We build and service inspection equipment for rubber-tyred people-mover lines. Crews now walk the guideway at night with hand gauges, and we want a battery-driven robot that measures and films the track as it travels.

1. We need 12 a year, built in our own machining and sheet-metal shop. We have no aluminium welder and no budget for press or die-casting tools.
2. Aim for a build cost of 40,000 euros each, instruments included.
3. It must fit this guideway: running strips 2,050 mm apart between centres, and a central guide beam 140 mm wide. The beam's side faces are free from 110 to 190 mm above the strips. Power rails above them stand out up to 40 mm, and nothing on the beam is higher than 250 mm.
4. It should travel at 5 km/h. It must start, climb and hold on a 10% ramp with the guide beam wet (friction 0.3), and hold with the power off.
5. One charge must last three hours at an average of 300 W. Our chargers are for 48 V.
6. It must cross 10 mm steps and dips in the strips with every wheel in contact.
7. It must record the profile of the guide beam and power rails from both sides. Distance must be logged in steps of 0.5 mm or finer, even if the drive slips.
8. It needs a steerable camera, and a laser scanner whose view passes over the camera.
9. Allow for 10 kg of further instruments, 5 kg a side.
10. Keep it within 2,450 mm wide, 1,650 mm long and 1,050 mm high, and under 140 kg without the further instruments. Four people set it on the track.
11. It works outdoors in rain, at 0 to 40 °C. Battery and electronics must be reachable on the track, from above.
12. An emergency stop must cut the drive and hold the robot.

# The design

**1. Grip on a wet ramp**

I estimate 126 kg empty, so 136 kg with the further instruments. A 10% ramp asks 136 × 9.81 × 0.0995 = 133 N. With 57 N allowed for rolling, that is 190 N. Starting at 0.5 m/s² adds 68 N, about 260 N in all.

- Driving two of the four running wheels gives 136 × 9.81 / 2 × 0.3 = 200 N, too little to start. Driving all four takes four motors.
- The robot needs side wheels on the guide beam to steer by. If they are pressed on hard enough, they can drive as well, whatever the robot weighs.
- At 560 N a wheel, one driven wheel passes 168 N, which is too little. Two pass 336 N.

So two pairs of upright-axis wheels grip the beam, and both right-hand ones are driven. What a curve takes from one's grip it gives to the other's.

**2. A clamp that can't be overtightened**

A rigid clamp would lose its grip or jam as the beam's width varies. Motorised clamps would add two drives to the cost. I use one hand-turned Tr12 × 3 screw per pair, with right and left threads. Each of its two nuts pushes a slide inward through a 20 N/mm spring.

- The spring is fitted at 300 N. On a 140 mm beam the nut squeezes it 13 mm further before it meets a shoulder on the screw: 300 + 13 × 20 = 560 N, however hard the screw is turned.
- Another 11 mm is left for curves and knocks, up to 780 N.
- The treads open to 314 mm, so the robot can be lowered over the beam and its power rails.

The wheel pushes 224 mm below the spring's line and 132 mm in front of it. At 780 N that puts 780 × 0.224 / 2 = 87 N m and 780 × 0.132 / 2 = 51 N m on each of two carriages. Size 20 profile rails with long carriages bear 350 N m each.

**3. Wheel drive beside the power rails**

The motor stands above the rails and the wheel hangs below them. A 50 mm housing joins the two, 50 mm clear of the beam's face where the rails need 40.

- Starting asks 260 / 2 × 0.075 = 9.8 N m at each wheel.
- A 48 V, 2.39 N m servo through a 15:1 gearhead gives 2.39 × 15 × 0.9 = 32 N m at 200 rpm, which is 1.57 m/s on a 150 mm tyre.
- The tyre passes only 12.6 N m in the wet, so the servo drive must limit torque.
- An Oldham coupling and two 6004 bearings keep the clamp load off the gearhead.
- At 780 N the 20 mm spindle bends over 29 mm to its lower bearing: 22.6 N m, or 29 MPa.

The idlers use the same housing, spindle and shelf under a plain cover, so one set of parts serves all four wheels.

**4. A box beam held by screws**

A welded aluminium frame is ruled out. Two 4 mm walls, 2,020 × 180 mm, are screwed to eight cross plates, with 2 mm floors below. Slots of 48 × 120 mm take 2.7 kg out of the walls. Polycarbonate liners close those over the bays and let the radio through.

With 136 kg spread over the span, the moment is 1,334 × 2.02 / 8 = 337 N m. That is about 11 MPa at the slots, leaving the floors out.

**5. Frames, legs and toe**

Each side frame is routed from 30 mm plate. The members are pocketed to a 2.5 mm web, but the diagonals and the chord under each strut stay solid, because the wheels' scrub twists them. Milled legs bolt on below. Two dowels set each wheel's toe, one in a round hole and one in a slot.

**6. Forks that fold inward**

Each 200 mm wheel sits in a two-armed fork. The width limit leaves room for the outer arm, and the axle is then held at both ends. The forks point inward from the end legs. Turned outward from the same legs, the wheels would make the robot 2,022 mm long.

The axle lies 224 mm from the pivot, and 4 degrees of swing gives 15.5 mm each way. A bought coil-over damper acts on the inner arm, and a knurled cross bar brings the outer arm's load to it.

**7. Lines of sight**

- The profile heads hang on T-slot bars with room for further instruments. They look 15 degrees down and meet the beam's face 149 mm above the strips. A 35 degree fan covers that face from strip level to about 275 mm, except a narrow band in the shade under the power rails.
- A 2,000-pulse encoder sits on an undriven running wheel: 628 / 2,000 = 0.31 mm a pulse.
- The scanner's band starts at 909 mm, and the camera's top is at 905 mm.

**8. Power, stop and cables**

The 48 V, 25 Ah battery lies in the left bay, and the servo drive and computer in the right one. The panel's input box and the inertial unit stand on the right bay's floor, because under the panel they could be reached only by lifting it out. The box's seven input cables share one grommet in the centre plate. Only 0.8 mm of its skin is left between them, so it is sealed with silicone after wiring. The stop button works a two-channel safety relay, which drops the contactor and lets both motor brakes fall in. Holding on the ramp asks 133 / 2 × 0.075 = 5 N m at each wheel, or 0.33 N m at each motor.

Motor cables hang in loops, because the motors move with the slides. The cables of the lamps and the distance encoder are tied along the frames.

**Bought parts**

Motors, gearheads, couplings, rails, lead screws, bearings, dampers, sensors, lamps, latches, hinges and electrical units.

**Making**

- Liners: routed. Walls, floors, trays and shims: laser-cut. Walls, floors and trays are then drilled or tapped in jigs. The panel is laser-cut and folded.
- Frames, legs, fork arms, carriers, slides, arms and shelves: routed or milled from 6061 plate or block, with inside corners rounded to suit the cutter.
- Pins, axles, spindles, housings and caps: turned, with bearing seats on the shafts ground.
- Lids: turret-punched, folded and powder coated.
- Tyres: polyurethane rubber moulded on turned hubs.

**Assembly and service**

1. Screw walls, cross plates, liners and floors together, and seal the seams with silicone.
2. Bolt on side frames, legs, forks and wheels.
3. Hang the carriers with their rails from the walls, then add clamp screws, slides and guide wheels.
4. Add hangers and profile heads, then the panel with its mast.
5. Fit trays, battery, wiring, sensor arms, camera and lids.
6. Test the stop with the driven wheels clear, set the clamps and calibrate the distance.

Each lid opens 100 degrees on torque hinges and uncovers its bay from above.

**Check against the brief**

- Volume and tooling: met, except that clamp springs, tyres, the trigger circuit board and coatings must be ordered outside the shop. Nothing is welded, and only the tyres need simple moulds.
- Cost: not costed. The parts, with four profile heads, must be priced against 40,000 euros before release. Hand-set clamps, shared wheel units and the lack of press tools serve it.
- Guideway: met, but narrowly. The guide tyres lie between 128 and 174 mm, and between 113 and 189 mm with the forks at the ends of their travel, which leaves 1 mm below the power rails, or 6 mm on a 10 mm step.
- Speed: met, 1.57 m/s or 5.7 km/h against 5.
- Wet ramp: met by calculation, 336 N against 260 N to start and 133 N to hold. To be tested on a wet beam, with the brakes.
- Charge: met at the stated average, 48 × 25 / 300 = 4 h against 3, with a new, warm battery. What cold and age take must be worked out, and the buyer asked whether the chargers give the 58 V that it charges at. A long ramp alone takes about 300 W at the wheels.
- Steps and dips: met by travel, 15.5 mm each way against 10. Contact at speed is to be tested.
- Profiles: missed in part, the rest to be tested. The heads see beam and rails from both sides, but not the rails' undersides or the band of beam in their shade. A second pair of heads, set lower and looking up, must be added before release, with a larger network switch, since only one port is free. Their place and cost must be worked out, and the model has neither the heads nor the larger switch yet.
- Distance and camera: met, 0.31 mm a pulse against 0.5, and a camera that pans and tilts.
- Scanner: to be tested. Its band clears the camera by only 4 mm, which a slight tilt of mast or camera arm can use up. The mast must be made taller, for which the height limit leaves 103 mm.
- Further instruments: met, 5 kg on each bar. In its middle that is 49 × 0.53 / 4 = 6.5 N m, under 1 MPa.
- Size: met, 2,198 × 1,468 × 947 mm within 2,450 × 1,650 × 1,050.
- Mass: to be weighed. My first allowance was 110 kg, and the parts add up to about 126 kg against 140, or 32 kg for each of four people. ISO 11228-1 recommends 25 kg at most, so a lifting aid must be settled with the buyer.
- Rain and heat: to be tested. The bays rely on silicone and gaskets, and the centre bay is open, so its devices have their own sealed housings. The motors stand in the rain and still need a protection class, and the bays' heat at 40 °C must be worked out.
- Access from above: met. The battery lies under the left lid, and the input box and inertial unit lie under the right one with the servo drive and computer.
- Emergency stop: met in layout, to be tested. The motors' maker must confirm that the brakes can also stop the moving robot, 136 × 1.57² / 2 = 168 J.

Two trade-offs remain. The motors are stronger than the tyres can use, so the robot relies on its torque limit, still to be set. And the clamp force depends on the beam's width, by 10 N a wheel for each millimetre: the 433 N for a wet start last down to about 128 mm.

design.py (build123d, millimetres) builds the pieces and their assembly, and ends with product, the parts list, where each made piece names the folder of its shop programs. Its other words: bodies: what moves as one, the first standing still; joins: how the copies of a body hold; joints: a tree, each at 0 in the pose drawn; stops: copies that meet at the end of a range; loops: pins that close a linkage; couples: gears, screws, belts and cables; rolls: how it runs on the floor; springs: their two ends; cables: drawn only; order: each copy with the way it comes from, and how far; show: about six seconds of the product at work; along: threaded on before the wire is fixed; bends: pressed aside as the other moves; carries: the load of its use; yearly: how many are made in a year; spec: the ratings, loads, sizes and flows of such a product; drives: what moves each axis; tools: tool points with their payload. Part 1 of 4:

FILE: design.py
"""Guideway inspection robot for rubber-tyred people movers.

x runs across the track, y along it (the front is -y), z up from the running strips.
Sizes along y are given as distances from the beam's middle; each end mirrors the other.
"""

import math
from collections import defaultdict
from contextlib import contextmanager
from functools import cache

from build123d import *


# ---------------------------------------------------------------- standard parts
PITCH = {3: 0.5, 4: 0.7, 5: 0.8, 6: 1.0, 8: 1.25}  # ISO 261 coarse
TAP_DRILL = {3: 2.5, 4: 3.3, 5: 4.2, 6: 5.0, 8: 6.8}
CLEAR = {3: 3.4, 4: 4.5, 5: 5.5, 6: 6.6, 8: 9.0}  # ISO 273 medium
SOCKET_HEAD = {3: (5.5, 2.5), 4: (7, 3), 5: (8.5, 4), 6: (10, 5), 8: (13, 6)}  # ISO 4762: head, key
BUTTON_HEAD = {3: (5.7, 1.65, 2), 4: (7.6, 2.2, 2.5), 5: (9.5, 2.75, 3), 6: (10.5, 3.3, 4), 8: (14, 4.4, 5)}  # ISO 7380: head, height, key
SUNK_KEY = {5: 3, 8: 5}  # ISO 10642
LOCK_NUT = {4: (7, 3.2, 5), 5: (8, 4.7, 6.2), 6: (10, 5.2, 7)}  # ISO 10511: flats, height of the hexagon, height
WASHER = {6: (6.4, 18, 1.6), 8: (9, 28, 3)}  # ISO 7093 M6, ISO 7094 M8: bore, outside, thickness
CLINCH = {3: (4.2, 6.3, 1.5), 4: (5.4, 7.9, 2)}  # self-clinching nuts: hole, body, height
STUD_D, STANDOFF_D, RIVET_HOLE = 4, 4.2, 4.9  # self-clinching studs and standoffs, blind rivets
LEAD_IN = 0.5
PLAY = 0.04
SEAT_PLAY, JOURNAL_GRIP = 0.01, 0.01  # H7 seats, k6 journals: the inner rings turn and are tight, the outer rings slide
PRESS = 0.04  # s6 seats and straight knurls in reamed bores
PIN_SEAT = 4.97  # 5 mm dowels are pressed in
DOWEL_FLOAT = 2  # of each pair of dowels one enters a round hole, the other a slot this much longer that points at it

# ---------------------------------------------------------------- beam
TRACK = 2050
FRAME_T = 30
BEAM_X = (TRACK - FRAME_T) / 2
BEAM_Y = 230
BEAM_H = 180
BEAM_Z = 555
BEAM_TOP, BEAM_BOTTOM = BEAM_Z + BEAM_H / 2, BEAM_Z - BEAM_H / 2
WALL_T = 4
INSIDE_Y = BEAM_Y - WALL_T
SLOT_W, SLOT_H, SLOT_PITCH, SLOT_FIRST, SLOT_COUNT = 48, 120, 79, 258, 10
SLOT_X = [SLOT_PITCH / 2, 1.5 * SLOT_PITCH] + [SLOT_FIRST + k * SLOT_PITCH for k in range(SLOT_COUNT)]
WEB_X = [SLOT_FIRST + (k + 0.5) * SLOT_PITCH for k in range(SLOT_COUNT - 1)]
RIB_T = 10
CENTRE_PLATE_X, END_PLATE_X = 185, BEAM_X - RIB_T / 2
BULKHEAD_X = (222, WEB_X[4])
RIB_X = (CENTRE_PLATE_X, *BULKHEAD_X, END_PLATE_X)
RIB_SCREW_Z = (-63, -21, 21, 63)
RIB_RIM, RIB_WEB, BULKHEAD_T, BULKHEAD_POST = 15, 2, 8, 12
FLOOR_T, FLOOR_PLAY = 2, 0.5  # it keeps this far off each wall
FLOOR_Z = BEAM_BOTTOM + FLOOR_T
FLOOR_SCREW_Y = (-170, 0, 170)
FLOOR_L = BEAM_X - CENTRE_PLATE_X + RIB_T / 2
FLOOR_X = BEAM_X - FLOOR_L / 2
DRAIN_D, DRAINS = 5, [(x, side * 205) for x in (203, 300, 800) for side in (-1, 1)]
LINER_L, LINER_H, LINER_T, LINER_LAP = 380, 144, 2, 5  # its ends lap the slots by 6 and 10
LINER_HOLE = 4.5  # the liner grows 0.35 each way against the wall over 40 K
LINER_X = ((BULKHEAD_X[0] + BULKHEAD_X[1]) / 2, (BULKHEAD_X[1] + END_PLATE_X) / 2)
GROMMET_HOLE, GROMMET_BORE = 25, 19
WALL_GROMMET_HOLE, WALL_GROMMET_BORE = 12, 5
INNER_LANE, OUTER_LANE, LANE_Z, LOW_Z = 160, 192, 575, 542  # cable ways in the centre plates
DUCTS = [(side * y, z) for y in (INNER_LANE, OUTER_LANE) for z in (LANE_Z, LOW_Z) for side in (-1, 1)]
BAR_GROMMET, LAMP_GROMMET, MOTOR_GROMMETS = (540, -145), (982, -40), {"front": (440, -180), "rear": (440, 25)}
FLOOR_GROMMETS = [BAR_GROMMET, LAMP_GROMMET, (LAMP_GROMMET[0], -LAMP_GROMMET[1])]

# ---------------------------------------------------------------- lids and panel
LID_INNER, LID_OUTER, LID_Y, LID_TOP, LID_T = 181, 1025, 236, 660, 2
LID_L, LID_X = LID_OUTER - LID_INNER, (LID_OUTER + LID_INNER) / 2
LID_SKIRT, LID_REAR_SKIRT = 14, 30
LID_CORNER, LID_NOTCH = 0.5, 18
GROOVE_L, GROOVE_W, GROOVE_H, GROOVE_R, GROOVE_PITCH, GROOVE_COUNT = 750, 4, 3, 1.5, 78, 5
LID_OPEN = 100
GASKET_W, GASKET_T = 15, 18  # squeezed to 13
STAY_X, STAY_LID_Y, STAY_RIB = BULKHEAD_X[1] + 12, -30, (70, 638)  # wire rope that holds the open lid
LATCH_X = (WEB_X[0], WEB_X[-1])
LATCH_PIVOT = (13, 604)  # off the wall, height
LATCH_T, LATCH_SCREW_Z = 2.5, (617, 631)
LATCH_OPEN = 90
CATCH_Z, CATCH_PITCH = 651, 10
HINGE_X = (WEB_X[1], WEB_X[-2])
HINGE_AXIS = (BEAM_Y + 22, 640)
HINGE_T, HINGE_PITCH, HINGE_WALL_Z, HINGE_LID_Z = 5.5, 36, 618, HINGE_AXIS[1]
PANEL_PLAY = 0.5  # on each side, for the scatter of its bends; slotted shims fill what is left under the screws
PANEL_X, PANEL_Y, PANEL_T, PANEL_FLANGE = CENTRE_PLATE_X - RIB_T / 2 - PANEL_PLAY, INSIDE_Y - PANEL_PLAY, 4, 28
PANEL_SCREW_X, PANEL_SCREW_Z = (60, 76, 92), 631
PANEL_SIDE_SCREWS = [(side * y, 624) for y in (55, 165) for side in (-1, 1)]  # (y, z): its side flanges hang on the centre plates
PANEL_HOLE = 22.3
LEFT_ROW, RIGHT_ROW = -140, 118
ROW_Y = (-155, -50, 55, 160)
PANEL_NUT_H, CONTACT_DEPTH, TWIN_LEAD = 5, 42, 3.5

# ---------------------------------------------------------------- side frames and legs
FRAME_BOTTOM, CHORD_H, TOP_CHORD_H = 333, 24, 20
BOW_Y, BOW_R, BOW_W, BOW_KNEE, BOW_FOOT = 724, 85, 16, 500, 702
UPRIGHT_Y, STRUT_Y = (190, 262), (560, 587)
DIAGONAL_W = 21  # measured along the chord
FRAME_BOLT_Y, FRAME_BOLT_Z = 212, (513, 555, 597)
BOLT_POCKET, BOLT_GRIP = (194, 220, 494, 618), 10  # the bolts' heads lie in one pocket
DOWEL_Y, DOWEL_Z, DOWEL_SEAT = 205, 484, 7.97
HANDLE_D, HANDLE_Y, HANDLE_Z, HANDLE_OUT, HANDLE_R = 12, 62, 629, 42, 18
LEG_SCREW_Y = (609, 672)
LEG_DOWEL_Y, LEG_DOWEL_IN, LEG_DOWEL_ROOM = (596, 686), 9, 8  # pressed into the frame, they set the wheel's toe; the inner one enters the leg's slot
LEG_BACK = 545
LAMP_Y, LAMP_Z, LAMP_D, LAMP_BACK, LAMP_SCREW_Y = 572, 703, 88, 34, 517
BUFFER_Z = 535
MARKER_Y = 354
CORNER_R = 6.5
FRAME_WEB, CHANNEL_W = 2.5, 9  # the members are channels, open to the outside; the diagonals, and the chord under each strut, stay solid against twist
FRAME_POCKETS = [(-185, 185, 336.5, 353.5), (195, 385, 336.5, 353.5), (395, 550, 336.5, 353.5), (194, 258, 360, 470), (224, 258, 476, 622), (563.5, 583.5, 360, 622),
                 (-52, 52, 618.5, 641.5), (72, 185, 618.5, 641.5), (195, 355, 628.5, 641.5), (365, 505, 628.5, 641.5), (528, 558, 628.5, 641.5), (622, 659, 336.5, 353.5)]  # from y to y, from z to z
LEG_RIM, LEG_SLOT_W, LEG_SLOT_DEPTH, LEG_SLOTS = 12, 16, 6, [(138, 200), (222, 295)]  # in its front face, from z to z
STRUT_TIE_Z, CHORD_TIE_Y, TIE_BAND, TIE_ROOM = (420, 585), 290, (4.8, 1.2), 6
ARM_TIE, ARM_TIE_DEPTH, LEG_TIE_Z, FOOT_TIE_Y = (650, 119), 42.5, 245, 500  # the odometer's cable is tied to fork, leg and chord
SLEEVE_TIE = 48  # and to the sleeve, this far from the fork
LAMP_PLUG_D, LAMP_PLUG_L, LAMP_PLUG_Z = 15, 66, 502

# ---------------------------------------------------------------- forks and running wheels
WHEEL_D, WHEEL_W, WHEEL_Y = 200, 70, 465
WHEEL_Z = WHEEL_D / 2
WHEEL_HUB_D, WHEEL_RIM, WHEEL_WEB, WHEEL_FILLET = 164, 3, 6, 2
WHEEL_BOSS_D, WHEEL_BOSS_L, AXLE_COLLAR = 36, 44, 24  # pressed on up to the axle's collar: it grips with 20 MPa or more, and 20 N m of scrub ask 3
PIVOT_Y, PIVOT_Z, PIVOT_D, PIVOT_SPIGOT = 688, 122, 16, 12
FORK_GAP, FORK_T = 98, 12
FORK_OUT = FORK_GAP / 2 + FORK_T
FORK_SWING = 4
CROSS_Y, CROSS_Z, CROSS_D = 615, 112, 24
# The cross bar's knurled ends bring the outer arm's load to the damper: 25 N m, 47 on a bump. Pin and bearing have entered the arm,
# and set its angle, before the knurl bites
CROSS_SPIGOT, KNURL_L, SPIGOT_L = 18, 7, FORK_T - 0.5
AXLE_SHOULDER = FORK_GAP / 2 - 0.1  # the bearings have 0.2 of end play between the caps
AXLE_D, JOURNAL_D, WHEEL_BEARING = 20, 17, (17, 40, 12, 24.4)  # bearing 6203
FORK_SEAT = WHEEL_BEARING[1] + 2 * SEAT_PLAY
CAP_D, CAP_T, CAP_PCD = 80, 9, 68
DAMPER_Y, DAMPER_Z, DAMPER_L, DAMPER_LEAN, DAMPER_EYE = 579, 276, 150, 33, 16
DAMPER_POST_D, POST_FOOT = 18, (28, 5)
SHOULDER_D, SHOULDER_L, SHOULDER_THREAD = 8, 30, 11  # ISO 7379; the shoulder stands 11.5 deep in a reamed seat of post or arm
COLLAR_D, COLLAR_FLANGE = 12, (18, 2.5)  # the screw clamps a steel collar, on which the damper's eye turns
BUMP_D, BUMP_L = 22, 24  # a rubber on the damper's rod takes the last third of the stroke
DAMPER_FOOT_Y = DAMPER_Y - DAMPER_L * math.sin(math.radians(DAMPER_LEAN))
DAMPER_FOOT_Z = DAMPER_Z - DAMPER_L * math.cos(math.radians(DAMPER_LEAN))
COIL_TOP, COIL_FOOT = 30, 116  # spring seats, from the upper eye
ODOMETER_D, ODOMETER_L, ODOMETER_PILOT, ODOMETER_SHAFT = 58, 55, 36, 10  # 58 mm clamping flange
SLEEVE_D, SLEEVE_L = 52, 62

# ---------------------------------------------------------------- guide units
GUIDE_X, GUIDE_Y, SLIDE_Z = 186, 376, 375
CLAMP_IN, CLAMP_OUT = 54, 46  # the wheels close to 114 and open to 314
CARRIER_X, CARRIER_T, CARRIER_BOTTOM = 275, 10, 313
YOKE_T, YOKE_BOTTOM, YOKE_TOP = 6, 448, 487
YOKE_BOLT_X, YOKE_BOLT_Z = (165, 205), 477
YOKE_SCREW_X, YOKE_SCREW_Z = (30, 115, 200), 456
TIE_X, TIE_T, TIE_CHORD, TIE_SCREW_Z = 232, 10, 10, (-24, 64)  # trusses between the carriers take the traction
RAIL_L, RAIL_Z, RAIL_PITCH, RAIL_H = 196, 47, 60, 30  # size 20 profile rail
RAIL_W, RAIL_TOP, RAIL_WAIST, RAIL_HOLE, RAIL_SINK = 20, 17.5, 14.6, 6, (9.5, 8.5)
RAIL_X = CARRIER_X - RAIL_L / 2
RAIL_SUNK, RAIL_PLAY = 2, {1: 0.2, -1: 0.5}  # the upper rail is set against its groove's wall; the lower one is set to it, with the slide as the gauge
SLIDE_GAP = RAIL_H - RAIL_SUNK
# Long carriage: it bears 350 N m, and the wheel asks 63 + 37 at 560 N, 87 + 51 at 780 N
CARRIAGE_L, CARRIAGE_BODY, CARRIAGE_W, CARRIAGE_GAP, CARRIAGE_HOLES, CARRIAGE_X = 92.2, 65.2, 44, 4.6, (50, 32), -5
SLIDE_T, SLIDE_TIP, SLIDE_END, SLIDE_H, SLIDE_TIP_H, SLIDE_SHOULDER = 10, 118, 28, 146, 66, 38
LEDGE_W, LEDGE_H, LEDGE_PLAY = 3.5, 2.5, 0.2  # each carriage lies between two ledges on the slide's back, which back up its screws against the wheel's moment
CARRIAGE_SINK, LUG_SINK = 5.5, 6.4
LUG_T, LUG_H, LUG_SCREW_Z = 16, 36, 13
LUG_X = (-SLIDE_TIP + LUG_T / 2, 19)
NUT_L, NUT_H = 20, 42
SCREW_D, SCREW_LEAD, SCREW_END = 12, 3, 8  # Tr12 x 3
SCREW_Y = BEAM_Y + SLIDE_GAP / 2
BLOCK_T, BLOCK_H, BLOCK_W, BLOCK_SCREW_Z = 16, 22, 48, 16
LOCK_L, SCREW_KEY = 11, 4  # thread for the lock nut at the left end; socket for a key at the right
SEAT_HOLE, SEAT_L, SEAT_FLANGE = 18, 8, 2  # spring seats
SPRING_D, SPRING_WIRE, SPRING_COILS, SPRING_FREE = 26, 4, 12, 106  # 20 N/mm, 300 N as fitted
SPRING_L = LUG_X[1] - LUG_X[0] - LUG_T - SEAT_FLANGE - NUT_L
# The nuts are wound in until they meet the shoulders of the screw's plain middle, so no torque can raise the clamp force: on a guide beam 140 wide
# the springs are then squeezed by 13, to 560 N. For curves and knocks 11 more are left, to 780 N, where the seat's sleeve stops 7 short of solid
SPRING_STROKE = 24
SCREW_MIDDLE_D, SCREW_MIDDLE_L = 14, 2 * (GUIDE_X - CLAMP_IN + LUG_X[1] - LUG_T / 2 - NUT_L - SEAT_L)
GRIP_L, GRIP_FLATS, GRIP_PIN_SEAT = 2 * (GUIDE_X - SLIDE_TIP - CLAMP_IN), 22, 3.97
ARM_W, ARM_T, ARM_TOP = 54, 16, 446
FOOT_L, FOOT_T, FOOT_R = 54, 8, 2  # the arm's foot takes the traction's moment on two rows of screws
FOOT_HOLE_D, FOOT_HOLE_Y, FOOT_SCREW = 20, 35, (19, 46)  # from the arm's back
ARM_Y = BEAM_Y + SLIDE_GAP + SLIDE_T
ARM_SCREWS, ARM_SINK = [(x, z) for x in (-20.5, 20.5) for z in (-54, -21, 21, 54)], 5.5  # their tips stay 0.5 inside the slide, clear of the clamp nut
SHELF_Z, SHELF_T, SHELF_W, SHELF_L = 297, 12, 84, 96
SHELF_RIM_H, SHELF_RIM_T = 14, 4
SHELF_SCREW_X, SHELF_DOWEL_X = (-11, 0, 11), 22
PILOT_D, PILOT_H, FLANGE_PCD = 60, 3, 70  # 80 mm round gearhead
COVER_T, COVER_SCREWS = 6, [(x, y) for x in (-35, 35) for y in (-41, 41)]
HOUSING_D, HOUSING_FOOT, FLANGE_D, FLANGE_T = 50, 165, 82, 7
SPINDLE_D, SEAL_D, GUIDE_BEARING = 20, 25, (20, 42, 12, 27)  # bearing 6004
BEARING_Z = (174, 215)
COUPLING_D, COUPLING_Z, COUPLING_HUB, COUPLING_DISC, COUPLING_GAP = 38, BEARING_Z[1] + GUIDE_BEARING[2], 23, 9, 0.2  # Oldham coupling
TONGUE_W, TONGUE_H = 8, 4
SPINDLE_TOP = COUPLING_Z + 1 + COUPLING_HUB
GUIDE_D, GUIDE_W, GUIDE_Z, GUIDE_HUB_D, GUIDE_RIM, GUIDE_DISH = 150, 45, 151, 114, 4, 10.5
GUIDE_BOSS_D, GUIDE_BOSS_L, GUIDE_WEB, GUIDE_KEY_L = 36, GUIDE_W - GUIDE_DISH, 8, 28  # the key presses the hub with 58 MPa at 32 N m, 175 at the peak
GUIDE_FACE = GUIDE_Z + GUIDE_W / 2 - GUIDE_DISH
MOTOR_W, GEAR_H, ADAPTOR_H, MOTOR_H, GEAR_RATIO = 80, 48, 43, 177, 15

# ---------------------------------------------------------------- sensors
HANGER_X, HANGER_T, HANGER_Y, HANGER_BOTTOM, HANGER_TOP = WEB_X[1], 35, 300, 264, 550
TUBE_H, TUBE_WALL, TUBE_Y = 60, 2.5, 265
TUBE_TOP, TUBE_Z = HANGER_BOTTOM + TUBE_H, HANGER_BOTTOM + TUBE_H / 2
PLUG_L, PLUG_PLAY, PLUG_SCREW_Z = 30, 0.5, 18
POST_TAB, POST_SCREW_Z = 8.5, (477, 501, 535)
BRACE_T, BRACE_FLAT, BRACE_KNEE, BRACE_END = 4, 45, 148, 185
BRACE_SCREW_Y = (20, 170)
BRACE_STUD_D, BRACE_HOLE = 5, 5.8  # the braces hang on clinch studs, whose heads lie flush under the battery; ISO 273 coarse holes
BAR_W, BAR_H, BAR_Y, BAR_Z, BAR_CAP_T = 40, 60, 301, 301, 4
BAR_X = HANGER_X + (HANGER_T + BAR_W) / 2
BAR_LIP, BAR_SLOT = 3, 12  # 8 mm T-slots
BAR_BOLT_Y, SLOT_NUT_PITCH = 266, 32
HEAD_X, HEAD_SIZE, HEAD_PLATE_T = 505, (66, 150, 92), 6
HEAD_DIP, HEAD_FACE = 15, 38  # the windows look this far below level, at the guide beam and the power rails on it
HEAD_SCREWS = [(x, y) for x in (-22, 22) for y in (-30, 30)]
JUNCTION_Y = -105
SENSOR_ARM_W, SENSOR_ARM_L, SENSOR_ARM_T, SENSOR_ARM_Z = 72, 200, 8, 640
SENSOR_ROOT, SENSOR_BOLT = (12, 24), (24, 626)
RANGER_SIZE, RANGER_PLUG_Z = (70, 136, 66), 586
RANGER_SCREWS = [(x, y) for x in (-29, 29) for y in (-60, 0, 60)]
RANGER_Y = BEAM_Y + SENSOR_ARM_L - RANGER_SIZE[1] / 2
DOME_Y, DOME_Z, DOME_D, DOME_BASE_H, DOME_SEAM_Z, DOME_PCD = 394, 778, 128, 42, 6, 90
TILT_Z, TILT_R, TILT_W = 864, 41, 62
POST_D, PLATFORM_T, DOME_OUTLET = 26, 6, (35, 35)
MAST_Y, MAST_T, MAST_H, MAST_FOOT, MAST_HEAD = -194, 40, 232, 72, 104  # the scanner's band looks over the dome
MAST_CAP_T, MAST_CAP_L, MAST_CAP_Y, MAST_SCREW_X = 8, 110, MAST_Y - 12, (22, 42)
SCANNER_Y, SCANNER_D, SCANNER_GROMMETS = MAST_CAP_Y - 38, 54, [(x, -125) for x in (-10, 10)]

# ---------------------------------------------------------------- equipment in the bays
BATTERY_SIZE, BATTERY_X = (330, 240, 150), -LINER_X[0]
PAD_W, PAD_T, PAD_SQUEEZE = 50, 5, 1.5  # the straps press the four pads by 30%, about 500 N
BATTERY_Z = FLOOR_Z + PAD_T - PAD_SQUEEZE
STRAP_W, STRAP_T, STRAP_FOOT, STRAP_PITCH, STRAP_PLAY = 30, 2, 26, 180, 1
CHOCK_L, CHOCK_FOOT, CHOCK_H, CHOCK_STUD = 160, 22, 26, (60, 14)  # an angle at each end holds the battery across the track
CHOCK_X = (BATTERY_SIZE[0] + STRAP_PLAY) / 2
TRAY_X, TRAY_SIZE, TRAY_T, MOUNT_H = 800, (320, 330), 2, 15
MOUNTS = [(x, y) for x in (-145, 145) for y in (-150, 150)]
TRAY_Z = FLOOR_Z + MOUNT_H + TRAY_T
EAR = 12  # fixing flange at each end of a boxed unit
SIGNAL_BLOCK = (130, 30, 25)
POWER_UNITS = {"Main fuse": ((85, -95), (70, 30, 35)), "Contactor": ((85, -10), (60, 55, 50)), "Terminal block": ((85, 85), (90, 45, 40)),
               "Converter 24 V": ((-65, -65), (140, 95, 42)), "Converter 12 V": ((-65, 50), (100, 70, 32)), "Signal block": ((-55, 125), SIGNAL_BLOCK),
               "Charge diode": ((85, -135), (60, 28, 24))}
CONTROL_UNITS = {"Computer": ((35, 65), (190, 130, 58)), "Network switch": ((80, -50), (120, 60, 30)), "Radio": ((85, -112), (80, 45, 24)),
                 "Signal block": ((-55, -132), SIGNAL_BLOCK)}
FLOOR_UNITS = {"Servo drive": ((480, -75), (170, 100, 48)), "Safety relay": ((480, 95), (100, 45, 70)),
               "Panel box": ((315, 60), SIGNAL_BLOCK), "Inertial unit": ((540, 25), (50, 45, 24))}
BOARD_SIZE, BOARD_T, BOARD_AT, BOARD_LIFT = (100, 70), 1.6, (-70, -75), 10
BOARD_PLUGS = {"harness": (-10, -28), "computer": (-10, 28), "front lamp": (43, -12), "rear lamp": (43, 12)}
BOARD_HOLES = [(x, y) for x in (-45, 45) for y in (-30, 30)]

X, Y, Z = Vector(1, 0, 0), Vector(0, 1, 0), Vector(0, 0, 1)
BOTH = (-1, 1)
BASE = (Align.CENTER, Align.CENTER, Align.MIN)
HUNG = (Align.CENTER, Align.CENTER, Align.MAX)


# ================================================================ modelling helpers
def facing(point, way):
    """A place at the point whose z axis looks that way."""
    return Location(Plane(point, x_dir=Y * way.X if abs(way.X) > 0.9 else X, z_dir=way))


def outline(*corners):
    """A closed outline through corners (u, v) or (u, v, radius)."""
    with BuildSketch() as face:
        Polygon(*[c[:2] for c in corners], align=None)
        for u, v, radius in (c for c in corners if len(c) == 3):
            fillet(face.vertices().sort_by_distance((u, v, 0))[0], radius)
    return face.sketch


def mirrored(*corners):
    """The corners of one half of an outline, and those of the other half after them."""
    return [*corners, *[(-c[0], *c[1:]) for c in reversed(corners) if c[0]]]


def turned(*corners):
    """The solid that a half section of (radius, z) corners sweeps about z."""
    with BuildPart() as body:
        with BuildSketch(Plane.XZ):
            add(outline(*corners))
        revolve(axis=Axis.Z)
    return body.part


def ring(bore, outside, start, end):
    return turned((bore / 2, start), (outside / 2, start), (outside / 2, end), (bore / 2, end))


def holes(diameter, spots):
    """Round holes in the open sketch."""
    with Locations(*spots):
        Circle(diameter / 2, mode=Mode.SUBTRACT)


@cache
def tap_hole(size, depth):
    core, bottom = TAP_DRILL[size] / 2, depth + 3 * PITCH[size]
    return turned((0, 0), (size / 2, 0), (size / 2, -depth), (core, -depth), (core, -bottom), (0, -bottom - core / math.tan(math.radians(59))))


def tapped(size, depth, places):
    """Blind threads in the open part, drilled three pitches deeper."""
    tool = tap_hole(size, depth)
    with Locations(*places):
        add(tool, mode=Mode.SUBTRACT)


def dowel_holes(size, depth, places):
    """Blind reamed holes in the open part."""
    core = round(size) / 2 - 0.1
    tool = turned((0, 0), (size / 2, 0), (size / 2, -depth), (core, -depth), (core, -depth - 0.5), (0, -depth - 0.5 - core / math.tan(math.radians(59))))
    with Locations(*places):
        add(tool, mode=Mode.SUBTRACT)


def dowel_slot(size, depth, place, angle):
    """A dowel's slot in the open part, at this angle to the place's x axis."""
    with BuildSketch(mode=Mode.PRIVATE) as slot:
        SlotCenterToCenter(DOWEL_FLOAT, size + PLAY, rotation=angle)
    with Locations(place):
        add(extrude(slot.sketch, amount=-depth, mode=Mode.PRIVATE), mode=Mode.SUBTRACT)


def drilled(diameter, depth, places):
    with Locations(*places):
        Cylinder(diameter / 2, depth, align=HUNG, mode=Mode.SUBTRACT)


def circle_of(diameter, count, start):
    return [(diameter / 2 * math.cos(a), diameter / 2 * math.sin(a)) for a in (math.radians(start + 360 * k / count) for k in range(count))]


def key_seat(shaft, width, length, depth, z):
    """A DIN 6885 keyseat on the +x side of a shaft along z."""
    with BuildPart() as seat:
        with BuildSketch(Plane.YZ.offset(shaft / 2 - depth)):
            with Locations((0, z)):
                SlotOverall(length, width, rotation=90)
        extrude(amount=width)
    return seat.part


def keyway(bore, width, depth):
    """A DIN 6885 hub keyway on the +x side of a bore along z, in the open part."""
    Box(bore / 2 + depth, width, 200, align=(Align.MIN, Align.CENTER, Align.CENTER), mode=Mode.SUBTRACT)


def strip(corners, thickness, width):
    """A bent strip whose middle line runs through the (y, z) corners; inside radius one thickness."""
    with BuildPart() as bent:
        with BuildSketch(Plane.YZ):
            with BuildLine():
                FilletPolyline(*corners, radius=1.5 * thickness)
            trace(line_width=thickness)
        extrude(amount=width / 2, both=True)
    return bent.part


def fork_travel(angle):
    """How much longer the damper is with the fork raised by that angle."""
    foot = Vector(PIVOT_Y - DAMPER_FOOT_Y, DAMPER_FOOT_Z - PIVOT_Z).rotate(Axis.Z, angle)
    return (Vector(PIVOT_Y - DAMPER_Y, DAMPER_Z - PIVOT_Z) - foot).length - DAMPER_L


CAP_SCREWS = circle_of(CAP_PCD, 3, 90)
FLANGE_SCREWS = circle_of(FLANGE_PCD, 4, 0)
DOME_SCREWS = circle_of(DOME_PCD, 3, 90)
SLOT_SCREWS = [(x + u, v) for x in SLOT_X[2:] for s in BOTH for u, v in ((s * (SLOT_W / 2 + LINER_LAP), 0), (0, s * (SLOT_H / 2 + LINER_LAP)))
               if BULKHEAD_X[0] + RIB_T < x + u < END_PLATE_X - RIB_T]  # (x, z from the beam's middle); none hard by the outermost ribs
STRAP_STUDS = [(BATTERY_X + a * STRAP_PITCH / 2, b * (BATTERY_SIZE[1] / 2 + STRAP_FOOT - 8)) for a in BOTH for b in BOTH]
CHOCK_STUDS = [(BATTERY_X + a * (CHOCK_X + CHOCK_STUD[1]), b * CHOCK_STUD[0]) for a in BOTH for b in BOTH]
SCANNER_SCREWS = [(x, SCANNER_Y) for x in (-16, 16)]


def ears(at, size):
    """The two fixings of a boxed unit."""
    return [(at[0] + side * (size[0] + EAR) / 2, at[1]) for side in BOTH]


def studs_of(units):
    return [spot for unit in units.values() for spot in ears(*unit)]


# ================================================================ beam
def wall(fittings):
    """A slotted wall, seen from outside; fittings are its tapped holes for latches or hinges."""
    def pairs(spots):
        return [(side * x, z - BEAM_Z) for x, z in spots for side in BOTH]

    with BuildPart() as plate:
        with BuildSketch(Plane.XZ):
            Rectangle(2 * BEAM_X, BEAM_H)
            with Locations(*pairs((x, BEAM_Z) for x in SLOT_X)):
                SlotOverall(SLOT_H, SLOT_W, rotation=90, mode=Mode.SUBTRACT)
            holes(CLEAR[4], pairs([(x, BEAM_Z + z) for x in RIB_X for z in RIB_SCREW_Z] + [(x, PANEL_SCREW_Z) for x in PANEL_SCREW_X]))
            holes(CLEAR[5], pairs([SENSOR_BOLT] + [(HANGER_X, z) for z in POST_SCREW_Z]))
            holes(CLEAR[6], pairs((x, YOKE_BOLT_Z) for x in YOKE_BOLT_X))
            holes(3, pairs((x, BEAM_Z + z) for x, z in SLOT_SCREWS))
            holes(WALL_GROMMET_HOLE, [(0, RANGER_PLUG_Z - BEAM_Z)])
            holes(4, pairs(fittings))
        extrude(amount=-WALL_T)
    return plate.part


def make_front_wall():
    return wall([(x, z) for x in LATCH_X for z in LATCH_SCREW_Z])


def make_rear_wall():
    return wall([(x + side * HINGE_PITCH / 2, HINGE_WALL_Z) for x in HINGE_X for side in BOTH])


def rib(thickness=RIB_T):
    """The blank of every cross plate, with the threads for the walls and the floor."""
    with BuildPart() as plate:
        with Locations((0, 0, FLOOR_T / 2)):
            Box(thickness, 2 * INSIDE_Y, BEAM_H - FLOOR_T)
        tapped(4, 10, [facing((0, side * INSIDE_Y, z), side * Y) for side in BOTH for z in RIB_SCREW_Z])
        tapped(4, 10, [facing((0, y, FLOOR_Z - BEAM_Z), -Z) for y in FLOOR_SCREW_Y])
    return plate.part


def make_bulkhead():
    width = INSIDE_Y - RIB_RIM - BULKHEAD_POST / 2
    with BuildPart() as plate:
        add(rib(BULKHEAD_T))
        with BuildSketch(Plane.YZ):
            with GridLocations(width + BULKHEAD_POST, 0, 2, 1):
                with Locations((0, FLOOR_T / 2)):
                    RectangleRounded(width, BEAM_H - FLOOR_T - 2 * RIB_RIM, 12)
            with Locations((STAY_RIB[0], STAY_RIB[1] - BEAM_Z)):
                Circle(2)
        extrude(amount=BULKHEAD_T, both=True, mode=Mode.SUBTRACT)
    return plate.part


def make_centre_plate():
    with BuildPart() as plate:
        add(rib())
        with BuildSketch(Plane.YZ.offset(RIB_T / 2)):
            with Locations((0, FLOOR_T / 2)):
                RectangleRounded(2 * (INSIDE_Y - RIB_RIM), BEAM_H - FLOOR_T - 2 * RIB_RIM, 12)
        extrude(amount=RIB_WEB - RIB_T, mode=Mode.SUBTRACT)
        for size, spots in ((GROMMET_HOLE, DUCTS), (CLEAR[4], PANEL_SIDE_SCREWS)):
            drilled(size, RIB_T, [facing((RIB_T / 2, y, z - BEAM_Z), X) for y, z in spots])
    return plate.part


def make_end_plate():
    def spots(ys, zs):
        return [facing((-RIB_T / 2, side * ys, z - BEAM_Z), -X) for side in BOTH for z in zs]

    with BuildPart() as plate:
        add(rib())
        with BuildSketch(Plane.YZ.offset(-RIB_T / 2)):
            with Locations((0, -5)):
                RectangleRounded(2 * UPRIGHT_Y[0], BEAM_H - 44, 12)
        extrude(amount=RIB_T - RIB_WEB, mode=Mode.SUBTRACT)
        drilled(8, RIB_T, spots(FRAME_BOLT_Y, FRAME_BOLT_Z))
        first, second = spots(DOWEL_Y, [DOWEL_Z])
        drilled(8, RIB_T, [first])
        dowel_slot(8, RIB_T, second, 0)
        drilled(CLEAR[6], RIB_T, spots(HANDLE_Y, [HANDLE_Z]))
    return plate.part


def floor(side, studs):
    def shifted(spots):
        return [(side * (x - FLOOR_X), y) for x, y in spots]

    with BuildPart() as sheet:
        with BuildSketch():
            Rectangle(FLOOR_L, 2 * (INSIDE_Y - FLOOR_PLAY))
            holes(CLEAR[4], shifted((x, y) for x in RIB_X for y in FLOOR_SCREW_Y))
            holes(BRACE_STUD_D, shifted((HANGER_X, end * BRACE_SCREW_Y[0]) for end in BOTH))
            holes(CLEAR[4], shifted((TRAY_X + x, y) for x, y in MOUNTS))
            holes(GROMMET_HOLE, shifted(FLOOR_GROMMETS + [*MOTOR_GROMMETS.values()] * (side > 0)))
            holes(DRAIN_D, shifted(DRAINS))
            holes(STUD_D, [(x - side * FLOOR_X, y) for x, y in studs])
        extrude(amount=FLOOR_T)
    return sheet.part


def make_left_floor():
    return floor(-1, STRAP_STUDS + CHOCK_STUDS)


def make_right_floor():
    return floor(1, studs_of(FLOOR_UNITS))


def make_liner():
    with BuildPart() as sheet:
        with BuildSketch(Plane.XZ):
            Rectangle(LINER_L, LINER_H)
            holes(LINER_HOLE, [(x - LINER_X[0], z) for x, z in SLOT_SCREWS if x < BULKHEAD_X[1]])
            holes(14, [(HANGER_X - LINER_X[0], z - BEAM_Z) for z in POST_SCREW_Z[1:]])  # room for nuts and screw ends behind the wall
            holes(6, [(x - LINER_X[0], z - BEAM_Z) for x, z in [(LATCH_X[0], LATCH_SCREW_Z[0])] + [(HINGE_X[0] + side * HINGE_PITCH / 2, HINGE_WALL_Z) for side in BOTH]])
        extrude(amount=LINER_T / 2, both=True)
    return sheet.part


def make_panel():
    """A tray, flanged on all four sides."""
    def channel(half, width):
        return strip(mirrored((PANEL_T / 2 - half, -PANEL_FLANGE), (PANEL_T / 2 - half, -PANEL_T / 2)), PANEL_T, 2 * (width - 2 * PANEL_T - LID_CORNER))

    along, across = channel(PANEL_Y, PANEL_X), channel(PANEL_X, PANEL_Y)
    with BuildPart() as sheet:
        add(along)
        add(across, rotation=(0, 0, 90))
        drilled(PANEL_HOLE, PANEL_T, [(x, y) for x in (LEFT_ROW, RIGHT_ROW) for y in ROW_Y])
        drilled(CLEAR[6], PANEL_T, [(side * MAST_SCREW_X[0], MAST_Y) for side in BOTH])
        drilled(WALL_GROMMET_HOLE, PANEL_T, SCANNER_GROMMETS)
        for size, xs, z in ((CLINCH[4][0], PANEL_SCREW_X, PANEL_SCREW_Z), (CLEAR[5], SENSOR_BOLT[:1], SENSOR_BOLT[1])):
            drilled(size, PANEL_T, [facing((side * x, end * PANEL_Y, z - BEAM_TOP), end * Y) for x in xs for side in BOTH for end in BOTH])
        drilled(CLINCH[4][0], PANEL_T, [facing((side * PANEL_X, y, z - BEAM_TOP), side * X) for y, z in PANEL_SIDE_SCREWS for side in BOTH])
    return sheet.part


def shim(screws):
    """A comb that is pushed down beside a flange of the panel, over screws at (place, z); origin on its upper edge."""
    with BuildPart() as comb:
        with BuildSketch():
            Rectangle(2 * max(u for u, _ in screws) + 20, PANEL_FLANGE, align=(Align.CENTER, Align.MAX))
            with Locations(*[(u, z - BEAM_TOP - PANEL_FLANGE / 2) for u, z in screws]):
                SlotCenterToCenter(PANEL_FLANGE, CLEAR[5], rotation=90, mode=Mode.SUBTRACT)
        extrude(amount=PANEL_PLAY)
    return comb.part


def make_wall_shim():
    return shim([(side * x, z) for x, z in [SENSOR_BOLT] + [(x, PANEL_SCREW_Z) for x in PANEL_SCREW_X] for side in BOTH])


def make_side_shim():
    return shim(PANEL_SIDE_SCREWS)


def groove(top):
    """One face of a stiffening groove: walls at 45 degrees down to a flat bottom."""
    with BuildPart() as form:
        with BuildSketch(Plane.XY.offset(top - GROOVE_H)):
            RectangleRounded(GROOVE_L, GROOVE_W, GROOVE_R)
        with BuildSketch(Plane.XY.offset(top)):
            RectangleRounded(GROOVE_L + 2 * GROOVE_H, GROOVE_W + 2 * GROOVE_H, GROOVE_R + GROOVE_H)
        loft()
    return form.part


@cache
def make_right_lid():
    mid, bend = LID_T / 2, 2 * LID_T + LID_CORNER
    x, y = LID_L / 2 - mid, LID_Y - mid
    along = strip([(-y, -LID_SKIRT), (-y, -mid), (y, -mid), (y, -LID_REAR_SKIRT)], LID_T, LID_L - 2 * bend)
    across = strip([(-x, -LID_SKIRT), (-x, -mid), (x, -mid), (x, -LID_SKIRT)], LID_T, 2 * (LID_Y - bend))
    under, over = groove(-LID_T), groove(0)
    with BuildPart() as lid:
        add(along)
        add(across, rotation=(0, 0, 90))
        with Locations(*[(side * LID_L / 2, LID_Y, -LID_SKIRT) for side in BOTH]):  # the rear skirt clears the side frame
            Box(2 * LID_NOTCH, 3 * LID_T, LID_REAR_SKIRT, align=HUNG, mode=Mode.SUBTRACT)
        with GridLocations(0, GROOVE_PITCH, 1, GROOVE_COUNT):
            add(under)
            add(over, mode=Mode.SUBTRACT)
        drilled(CLINCH[3][0], LID_T, [facing((at - LID_X + side * CATCH_PITCH / 2, -LID_Y, CATCH_Z - LID_TOP), -Y) for at in LATCH_X for side in BOTH])
        drilled(STUD_D, LID_T, [(STAY_X - LID_X, STAY_LID_Y, 0)])
        drilled(CLINCH[4][0], LID_T, [facing((at - LID_X + side * HINGE_PITCH / 2, LID_Y, HINGE_LID_Z - LID_TOP), Y) for at in HINGE_X for side in BOTH])
    return lid.part


def make_left_lid():
    with BuildPart() as lid:
        add(make_right_lid())
        mirror(about=Plane.YZ, mode=Mode.REPLACE)
    return lid.part


def make_lid_gasket():
    length, width = END_PLATE_X - CENTRE_PLATE_X + 6, 2 * BEAM_Y + 2
    with BuildPart() as gasket:
        with BuildSketch():
            RectangleRounded(length, width, 4)
            RectangleRounded(length - 2 * GASKET_W, width - 2 * GASKET_W, 4, mode=Mode.SUBTRACT)
        extrude(amount=-GASKET_T)
    return gasket.part


# ================================================================ side frames
def channel_along(corners, radius):
    """A slot with round ends whose middle line runs through the corners."""
    with BuildSketch() as face:
        if len(corners) == 2:
            SlotCenterPoint((Vector(corners[0]) + Vector(corners[1])) / 2, corners[1], CHANNEL_W)
        else:
            with BuildLine(mode=Mode.PRIVATE) as line:
                FilletPolyline(*corners, radius=radius)
            SlotArc(line.wire(), CHANNEL_W)
    return face.sketch


def make_side_frame():
    """Origin in the middle of its underside."""
    def window(side, *corners):
        return outline(*[(side * y, z - FRAME_BOTTOM, *radius) for y, z, *radius in corners])

    def pocket(y0, y1, z0, z1):
        with Locations(*[(y, (z0 + z1) / 2 - FRAME_BOTTOM) for y in {(y0 + y1) / 2, -(y0 + y1) / 2}]):
            RectangleRounded(y1 - y0, z1 - z0, 5.5)

    low, high = FRAME_BOTTOM + CHORD_H, BEAM_TOP - TOP_CHORD_H
    toe = UPRIGHT_Y[1] + high - low
    lean = (BOW_Y - BOW_FOOT) / (BOW_KNEE - FRAME_BOTTOM)
    bow, crown = BOW_Y - BOW_W / 2, BEAM_TOP - BOW_W / 2
    channels = [[(bow - lean * (BOW_KNEE - z), z) for z in (low + 6, BOW_KNEE - 20)],  # middle lines in the bow, below and above its buffer
                [(bow, BUFFER_Z + 15), (bow, crown), (STRUT_Y[1] + 6, crown)]]
    with BuildPart() as frame:
        with BuildSketch(Plane.YZ):
            add(window(1, *mirrored((BOW_FOOT, FRAME_BOTTOM), (BOW_Y, BOW_KNEE, 300), (BOW_Y, BEAM_TOP, BOW_R))))
            add(window(1, *mirrored((UPRIGHT_Y[0], low, 12), (UPRIGHT_Y[0], HANDLE_Z - 14, 12))), mode=Mode.SUBTRACT)
            for side in BOTH:
                add(window(side, (UPRIGHT_Y[1], low, 10), (toe, low, CORNER_R), (UPRIGHT_Y[1], high, 10)), mode=Mode.SUBTRACT)
                add(window(side, (UPRIGHT_Y[1] + DIAGONAL_W, high, CORNER_R), (STRUT_Y[0], low + toe + DIAGONAL_W - STRUT_Y[0], 12), (STRUT_Y[0], high, 10)), mode=Mode.SUBTRACT)
                add(window(side, (STRUT_Y[1], low, CORNER_R), (BOW_FOOT - BOW_W + lean * CHORD_H, low, CORNER_R), (BOW_Y - BOW_W, BOW_KNEE, 300 - BOW_W),
                           (BOW_Y - BOW_W, BEAM_TOP - BOW_W, BOW_R - BOW_W), (STRUT_Y[1], BEAM_TOP - BOW_W, CORNER_R)), mode=Mode.SUBTRACT)
            holes(DOWEL_SEAT, [(side * DOWEL_Y, DOWEL_Z - FRAME_BOTTOM) for side in BOTH])
            holes(CLEAR[6], [(side * HANDLE_Y, HANDLE_Z - FRAME_BOTTOM) for side in BOTH])
        extrude(amount=FRAME_T / 2, both=True)
        with BuildSketch(Plane.YZ.offset(FRAME_T / 2)):
            for bounds in FRAME_POCKETS:
                pocket(*bounds)
            for line in channels:
                for side in BOTH:
                    add(channel_along([(side * y, z - FRAME_BOTTOM) for y, z in line], BOW_R - BOW_W / 2))
        extrude(amount=FRAME_WEB - FRAME_T, mode=Mode.SUBTRACT)
        with BuildSketch(Plane.YZ.offset(FRAME_T / 2)):
            pocket(*BOLT_POCKET)
        extrude(amount=BOLT_GRIP - FRAME_T, mode=Mode.SUBTRACT)
        drilled(CLEAR[8], FRAME_T, [facing((FRAME_T / 2, side * FRAME_BOLT_Y, z - FRAME_BOTTOM), X) for side in BOTH for z in FRAME_BOLT_Z])
        drilled(CLEAR[8], CHORD_H + 2, [facing((0, side * y, 0), -Z) for side in BOTH for y in LEG_SCREW_Y])
        dowel_holes(PIN_SEAT, LEG_DOWEL_IN + 0.5, [facing((0, side * y, 0), -Z) for side in BOTH for y in LEG_DOWEL_Y])
        tapped(5, 12, [(x, side * LAMP_SCREW_Y, BEAM_TOP - FRAME_BOTTOM) for side in BOTH for x in (-7, 7)])
        drilled(6, BOW_W, [facing((0, side * BOW_Y, BUFFER_Z - FRAME_BOTTOM), side * Y) for side in BOTH])
    return frame.part


def make_handle():
    with BuildPart() as handle:
        with BuildLine():
            FilletPolyline((0, -HANDLE_Y), (HANDLE_OUT, -HANDLE_Y), (HANDLE_OUT, HANDLE_Y), (0, HANDLE_Y), radius=HANDLE_R)
        with BuildSketch(Plane.YZ):
            with Locations((-HANDLE_Y, 0)):
                Circle(HANDLE_D / 2)
        sweep()
        tapped(6, 13, [facing((0, side * HANDLE_Y, 0), -X) for side in BOTH])
    return handle.part


def make_leg():
    """Origin on the fork's pivot."""
    def shape(*corners):
        return outline(*[(PIVOT_Y - y, z - PIVOT_Z, *radius) for y, z, *radius in corners])

    front, top = BOW_FOOT - LEG_RIM, FRAME_BOTTOM - 20
    with BuildPart() as leg:
        with BuildSketch(Plane.YZ):
            add(shape((BOW_FOOT, FRAME_BOTTOM), (BOW_FOOT, PIVOT_Z - 14, 13), (668, PIVOT_Z - 14, 13), (648, 215, 110), (604, 260, 20), (562, 260, 14), (LEG_BACK, 292, 20), (LEG_BACK, FRAME_BOTTOM)))
            add(shape((front, top, CORNER_R), (front, 268, CORNER_R), (620, 268, CORNER_R), (598, 292, CORNER_R), (598, top, CORNER_R)), mode=Mode.SUBTRACT)
            add(shape((front, 258, CORNER_R), (front, 160, CORNER_R), (672, 160, CORNER_R), (660, 220, 80), (624, 258, CORNER_R)), mode=Mode.SUBTRACT)
            with Locations((PIVOT_Y - 572, 308 - PIVOT_Z)):
                SlotOverall(32, 18, mode=Mode.SUBTRACT)
            holes(PIVOT_D + 2, [(0, 0)])
            holes(CLEAR[8], [(PIVOT_Y - DAMPER_Y, DAMPER_Z - PIVOT_Z)])
        extrude(amount=FRAME_T / 2, both=True)
        with BuildSketch(Plane.XZ.offset(BOW_FOOT - PIVOT_Y)):
            for start, end in LEG_SLOTS:
                with Locations((0, (start + end) / 2 - PIVOT_Z)):
                    SlotOverall(end - start, LEG_SLOT_W, rotation=90)
        extrude(amount=-LEG_SLOT_DEPTH, mode=Mode.SUBTRACT)
        drilled(8, FRAME_BOTTOM - top, [(0, PIVOT_Y - y, FRAME_BOTTOM - PIVOT_Z) for y in LEG_SCREW_Y])
        inner, outer = [(0, PIVOT_Y - y, FRAME_BOTTOM - PIVOT_Z) for y in LEG_DOWEL_Y]
        dowel_holes(5, LEG_DOWEL_ROOM, [outer])
        dowel_slot(5, LEG_DOWEL_ROOM, inner, 90)
    return leg.part


# ================================================================ forks and running wheels
def make_fork_arm():
    """Origin on the axle. The pivot pin and the axle line up the two arms of a fork; the cross bar locks them so."""
    pivot, cross, lug = [(WHEEL_Y - y, z - WHEEL_Z) for y, z in ((PIVOT_Y, PIVOT_Z), (CROSS_Y, CROSS_Z), (DAMPER_FOOT_Y, DAMPER_FOOT_Z))]
    bores = ((FORK_SEAT, (0, 0)), (PIVOT_SPIGOT, pivot), (CROSS_SPIGOT, cross), (SHOULDER_D, lug))
    with BuildPart() as arm:
        with BuildSketch(Plane.YZ):
            add(outline((pivot[0] - 12, pivot[1] + 10, 10), (pivot[0] - 12, pivot[1] - 9, 10), (-18, -50, 40), (44, -34, 36), (44, 30, 36), (lug[0] + 6, lug[1] + 14, 22)))
            add(outline((-132, 24, 6), (-132, 0, 6), (-48, -22, 6), (-48, 40, 6)), mode=Mode.SUBTRACT)
            for diameter, spot in bores:
                holes(diameter, [spot])
            holes(4, CAP_SCREWS)
        extrude(amount=FORK_T / 2, both=True)
        chamfer(arm.edges().filter_by(GeomType.CIRCLE).filter_by(lambda edge: any(math.isclose(2 * edge.radius, d) for d in (FORK_SEAT, CROSS_SPIGOT))), LEAD_IN)
    return arm.part


def make_pivot_pin():
    r, s, c, shoulder = (PIVOT_D - PLAY) / 2, (PIVOT_SPIGOT - PLAY) / 2, LEAD_IN, FORK_GAP / 2
    end = shoulder + SPIGOT_L
    half = [(0, end), (s - c, end), (s, end - c), (s, shoulder), (r - c, shoulder), (r, shoulder - c)]
    with BuildPart() as pin:
        add(turned(*half, *[(u, -v) for u, v in reversed(half)]))
        tapped(6, 20, [facing((0, 0, way * end), way * Z) for way in BOTH])
    return pin.part


def make_cross_bar():
    """At each end a plain pilot, and behind it a straight knurl."""
    pilot, knurl, c, shoulder = (CROSS_SPIGOT - PLAY) / 2, (CROSS_SPIGOT + PRESS) / 2, LEAD_IN, FORK_GAP / 2
    end = shoulder + SPIGOT_L
    half = [(0, end), (pilot - c, end), (pilot, end - c), (pilot, shoulder + KNURL_L + 1), (knurl, shoulder + KNURL_L), (knurl, shoulder), (CROSS_D / 2, shoulder)]
    with BuildPart() as bar:
        add(turned(*half, *[(u, -v) for u, v in reversed(half)]))
        tapped(8, 19, [facing((0, 0, way * end), way * Z) for way in BOTH])
    return bar.part


def make_pivot_spacer():
    return ring(PIVOT_D + 0.2, PIVOT_D + 5, 0, (FORK_GAP - FRAME_T) / 2 - 1.1)


def make_damper_post():
    """Origin on the leg. One hole runs through it: M8 in the foot, M6 behind the shoulder screw's seat."""
    length, r, (foot, thick), c = FORK_OUT - FRAME_T / 2, DAMPER_POST_D / 2, POST_FOOT, LEAD_IN
    with BuildPart() as post:
        add(turned((3, 0), (foot / 2, 0), (foot / 2, thick - c), (foot / 2 - c, thick), (r, thick, 1), (r, length - c), (r - c, length), (3, length)))
        for diameter, depth in ((8, 17), (TAP_DRILL[8], 21)):
            drilled(diameter, depth, [facing((0, 0, 0), -Z)])
        for diameter, depth in ((SHOULDER_D, FORK_T), (SHOULDER_D - 0.2, FORK_T + 0.5)):
            drilled(diameter, depth, [(0, 0, length)])
    return post.part

def make_damper_collar():
    bore, r, (flange, thick), c = SHOULDER_D / 2, (COLLAR_D - PLAY) / 2, COLLAR_FLANGE, 0.3
    return turned((bore, 0), (r - c, 0), (r, c), (r, DAMPER_EYE), (flange / 2, DAMPER_EYE), (flange / 2, DAMPER_EYE + thick), (bore, DAMPER_EYE + thick))


def axle(stub):
    """The hub comes on from -z, over a relieved length, and stops on the collar."""
    free, seat, collar, j, c, boss = AXLE_D / 2 - 0.1, (AXLE_D + PRESS) / 2, AXLE_COLLAR / 2, (JOURNAL_D + JOURNAL_GRIP) / 2, LEAD_IN, WHEEL_BOSS_L / 2
    end = [(ODOMETER_SHAFT / 2, FORK_OUT), (ODOMETER_SHAFT / 2, FORK_OUT + stub - c), (ODOMETER_SHAFT / 2 - c, FORK_OUT + stub)] if stub else []
    return turned((0, -FORK_OUT), (j - c, -FORK_OUT), (j, c - FORK_OUT), (j, -AXLE_SHOULDER), (free, -AXLE_SHOULDER), (free, -boss - 1), (seat, -boss), (seat, boss),
                  (collar, boss), (collar, AXLE_SHOULDER), (j, AXLE_SHOULDER), (j, FORK_OUT - c), (j - c, FORK_OUT), *end, (0, FORK_OUT + stub))


def make_axle():
    return axle(0)


def make_odometer_axle():
    return axle(24)


def make_wheel_hub():
    """A rim and a long boss on a web, dished from both sides."""
    r, b, w, t, c = WHEEL_HUB_D / 2, AXLE_D / 2, WHEEL_W / 2, WHEEL_WEB / 2, LEAD_IN
    boss, end = WHEEL_BOSS_D / 2, WHEEL_BOSS_L / 2
    half = [(b, end - c), (b + c, end), (boss, end), (boss, t, WHEEL_FILLET), (r - WHEEL_RIM, t, WHEEL_FILLET), (r - WHEEL_RIM, w), (r, w)]
    with BuildPart() as centre:
        add(turned(*half, *[(u, -v, *radius) for u, v, *radius in reversed(half)]))
        with PolarLocations(52, 8):
            Hole(12.5)
    return centre.part


def tyre(bore, outside, width, edge):
    return turned((bore / 2, -width / 2), (outside / 2, -width / 2, edge), (outside / 2, width / 2, edge), (bore / 2, width / 2))


def make_wheel_tyre():
    return tyre(WHEEL_HUB_D, WHEEL_D, WHEEL_W, 5)


def make_bearing_cap():
    with BuildPart() as cap:
        add(turned((0, 3), (18, 3), (18, 0), (CAP_D / 2, 0), (CAP_D / 2, CAP_T - 1), (CAP_D / 2 - 1, CAP_T), (0, CAP_T)))
        drilled(CLEAR[4], CAP_T, [(x, y, CAP_T) for x, y in CAP_SCREWS])
    return cap.part


def make_odometer_sleeve():
    bore = ODOMETER_PILOT / 2
    with BuildPart() as sleeve:
        add(turned((bore, 0), (CAP_D / 2, 0), (CAP_D / 2, CAP_T), (SLEEVE_D / 2, CAP_T), (SLEEVE_D / 2, SLEEVE_L), (bore + LEAD_IN, SLEEVE_L), (bore, SLEEVE_L - LEAD_IN)))
        drilled(CLEAR[4], CAP_T, [(x, y, CAP_T) for x, y in CAP_SCREWS])
        drilled(5, 10, [facing((0, SLEEVE_D / 2, SLEEVE_L - 6), Y)])
        drilled(8, 10, [facing((0, -SLEEVE_D / 2, z), -Y) for z in (19, 39)])  # a key reaches the coupling here
    return sleeve.part


# ================================================================ guide units
RAIL_SCREWS = [(RAIL_X + (k - 1.5) * RAIL_PITCH, side * RAIL_Z) for k in range(4) for side in BOTH]
CARRIAGE_SCREWS = [(CARRIAGE_X + a * CARRIAGE_HOLES[0] / 2, side * RAIL_Z + b * CARRIAGE_HOLES[1] / 2) for side in BOTH for a in BOTH for b in BOTH]
LUG_SCREWS = [(x, side * LUG_SCREW_Z) for x in LUG_X for side in BOTH]
LEDGE_Z = RAIL_Z - (CARRIAGE_W + LEDGE_PLAY) / 2, RAIL_Z + (CARRIAGE_W + LEDGE_PLAY) / 2  # the faces that a carriage lies between


def rail_grooves():
    """Seen from the front; they run out at the carrier's ends."""
    with BuildSketch() as grooves:
        for row, play in RAIL_PLAY.items():
            with Locations(*[(side * RAIL_X, row * RAIL_Z) for side in BOTH]):
                RectangleRounded(RAIL_L + 4 * CORNER_R, RAIL_W + play, CORNER_R)
    return grooves.sketch


def make_carrier():
    """Origin on its front face, behind the middle of the clamp screw."""
    def pairs(spots):
        return [(side * x, z) for x, z in spots for side in BOTH]

    top, bottom = BEAM_BOTTOM - SLIDE_Z, CARRIER_BOTTOM - SLIDE_Z
    with BuildPart() as plate:
        with BuildSketch(Plane.XZ):
            add(outline(*mirrored((45, -14, 20), (76, bottom, 10), (CARRIER_X, bottom, 4), (CARRIER_X, 62, 4), (215, top))))
            with Locations((0, 50)):
                SlotOverall(90, 24, mode=Mode.SUBTRACT)
            with Locations(*pairs([(150, 0)])):
                RectangleRounded(130, 48, 10, mode=Mode.SUBTRACT)
            with Locations(*pairs([(150, 67.5)])):
                SlotOverall(110, 13, mode=Mode.SUBTRACT)
            holes(5, pairs(RAIL_SCREWS + [(x, YOKE_SCREW_Z - SLIDE_Z) for x in YOKE_SCREW_X] + [(CARRIER_X - BLOCK_T / 2, side * BLOCK_SCREW_Z) for side in BOTH]))
        extrude(amount=-CARRIER_T)
        with BuildSketch(Plane.XZ):
            add(rail_grooves())
        extrude(amount=-RAIL_SUNK, mode=Mode.SUBTRACT)
        with Locations(*[facing((x, 0, z), -Y) for x, z in pairs((TIE_X, z) for z in TIE_SCREW_Z)]):
            CounterBoreHole(CLEAR[5] / 2, 5, 5.5)
    return plate.part


def make_yoke():
    low, neck, top = YOKE_BOTTOM - BEAM_BOTTOM, 4, YOKE_TOP - BEAM_BOTTOM
    inner, outer = YOKE_BOLT_X[0] - 11, YOKE_BOLT_X[1] + 11
    with BuildPart() as plate:
        with BuildSketch(Plane.XZ):
            add(outline(*mirrored((outer, low, 3), (outer, top, 8), (inner, top, 8), (inner - 8, neck, 8))))
            holes(CLEAR[6], [(side * x, YOKE_BOLT_Z - BEAM_BOTTOM) for x in YOKE_BOLT_X for side in BOTH])
            holes(CLEAR[5], [(side * x, YOKE_SCREW_Z - BEAM_BOTTOM) for x in YOKE_SCREW_X for side in BOTH])
        extrude(amount=YOKE_T)
    return plate.part


def make_carrier_tie():
    """Origin midway between the clamp screws."""
    end, post, web = BEAM_Y - CARRIER_T, 22, 12
    low, high = TIE_SCREW_Z[0] + 2, TIE_SCREW_Z[1] - 2  # inner edges of the chords
    with BuildPart() as truss:
        with BuildSketch(Plane.YZ):
            add(outline(*mirrored((end, low - TIE_CHORD), (end, high + TIE_CHORD))))
            add(outline(*mirrored((0, low + web / 2, 4), (end - post - web, high, 4))), mode=Mode.SUBTRACT)
            for side in BOTH:
                add(outline((side * web, low, 4), (side * (end - post), low, 4), (side * (end - post), high - web / 2, 4)), mode=Mode.SUBTRACT)
        extrude(amount=TIE_T / 2, both=True)
        tapped(5, 14, [facing((0, side * end, z), side * Y) for side in BOTH for z in TIE_SCREW_Z])
    return truss.part


def make_slide():
    """Origin on its back, behind the middle of the wheel arm."""
    tip, shoulder, h = -SLIDE_TIP, -SLIDE_SHOULDER, SLIDE_H / 2
    with BuildPart() as plate:
        with BuildSketch(Plane.XZ.offset(-LEDGE_H)):
            add(outline((tip, -SLIDE_TIP_H / 2, 3), (shoulder, -h), (SLIDE_END, -h, 3), (SLIDE_END, h, 3), (shoulder, h), (tip, SLIDE_TIP_H / 2, 3)))
            with Locations((-55, 0)):
                RectangleRounded(90, 34, 3.5, mode=Mode.SUBTRACT)
            for side in BOTH:
                add(outline((-112, side * 26, 3.5), (shoulder - 2, side * 26, 3.5), (shoulder - 2, side * 62, 3.5)), mode=Mode.SUBTRACT)
            holes(5, ARM_SCREWS)
        extrude(amount=LEDGE_H + SLIDE_T)
        with BuildSketch(Plane.XZ):
            Rectangle(3 * SLIDE_TIP, 2 * (LEDGE_Z[0] - LEDGE_W))
            with GridLocations(0, 2 * RAIL_Z, 1, 2):
                Rectangle(3 * SLIDE_TIP, LEDGE_Z[1] - LEDGE_Z[0])
        extrude(amount=-LEDGE_H, mode=Mode.SUBTRACT)
        for size, head, sink, spots in ((5, 9.5, CARRIAGE_SINK, CARRIAGE_SCREWS), (4, 8, LUG_SINK, LUG_SCREWS)):
            with Locations(*[facing((x, -SLIDE_T, z), -Y) for x, z in spots]):
                CounterBoreHole(CLEAR[size] / 2, head / 2, sink)
    return plate.part


def make_spring_lug():
    with BuildPart() as lug:
        with Locations((0, -1, 0)):
            Box(LUG_T, SLIDE_GAP - 2, LUG_H)
        drilled(SEAT_HOLE, LUG_T, [facing((LUG_T / 2, 0, 0), X)])
        tapped(4, 12, [facing((0, -SLIDE_GAP / 2, side * LUG_SCREW_Z), -Y) for side in BOTH])
    return lug.part


def make_screw_block():
    with BuildPart() as block:
        with Locations((0, (SLIDE_GAP - BLOCK_H) / 2, 0)):
            Box(BLOCK_T, BLOCK_H, BLOCK_W)
        drilled(SCREW_END + 2, BLOCK_T, [facing((BLOCK_T / 2, 0, 0), X)])
        drilled(CLEAR[5], SLIDE_GAP, [facing((0, SLIDE_GAP / 2, side * BLOCK_SCREW_Z), Y) for side in BOTH])
    return block.part
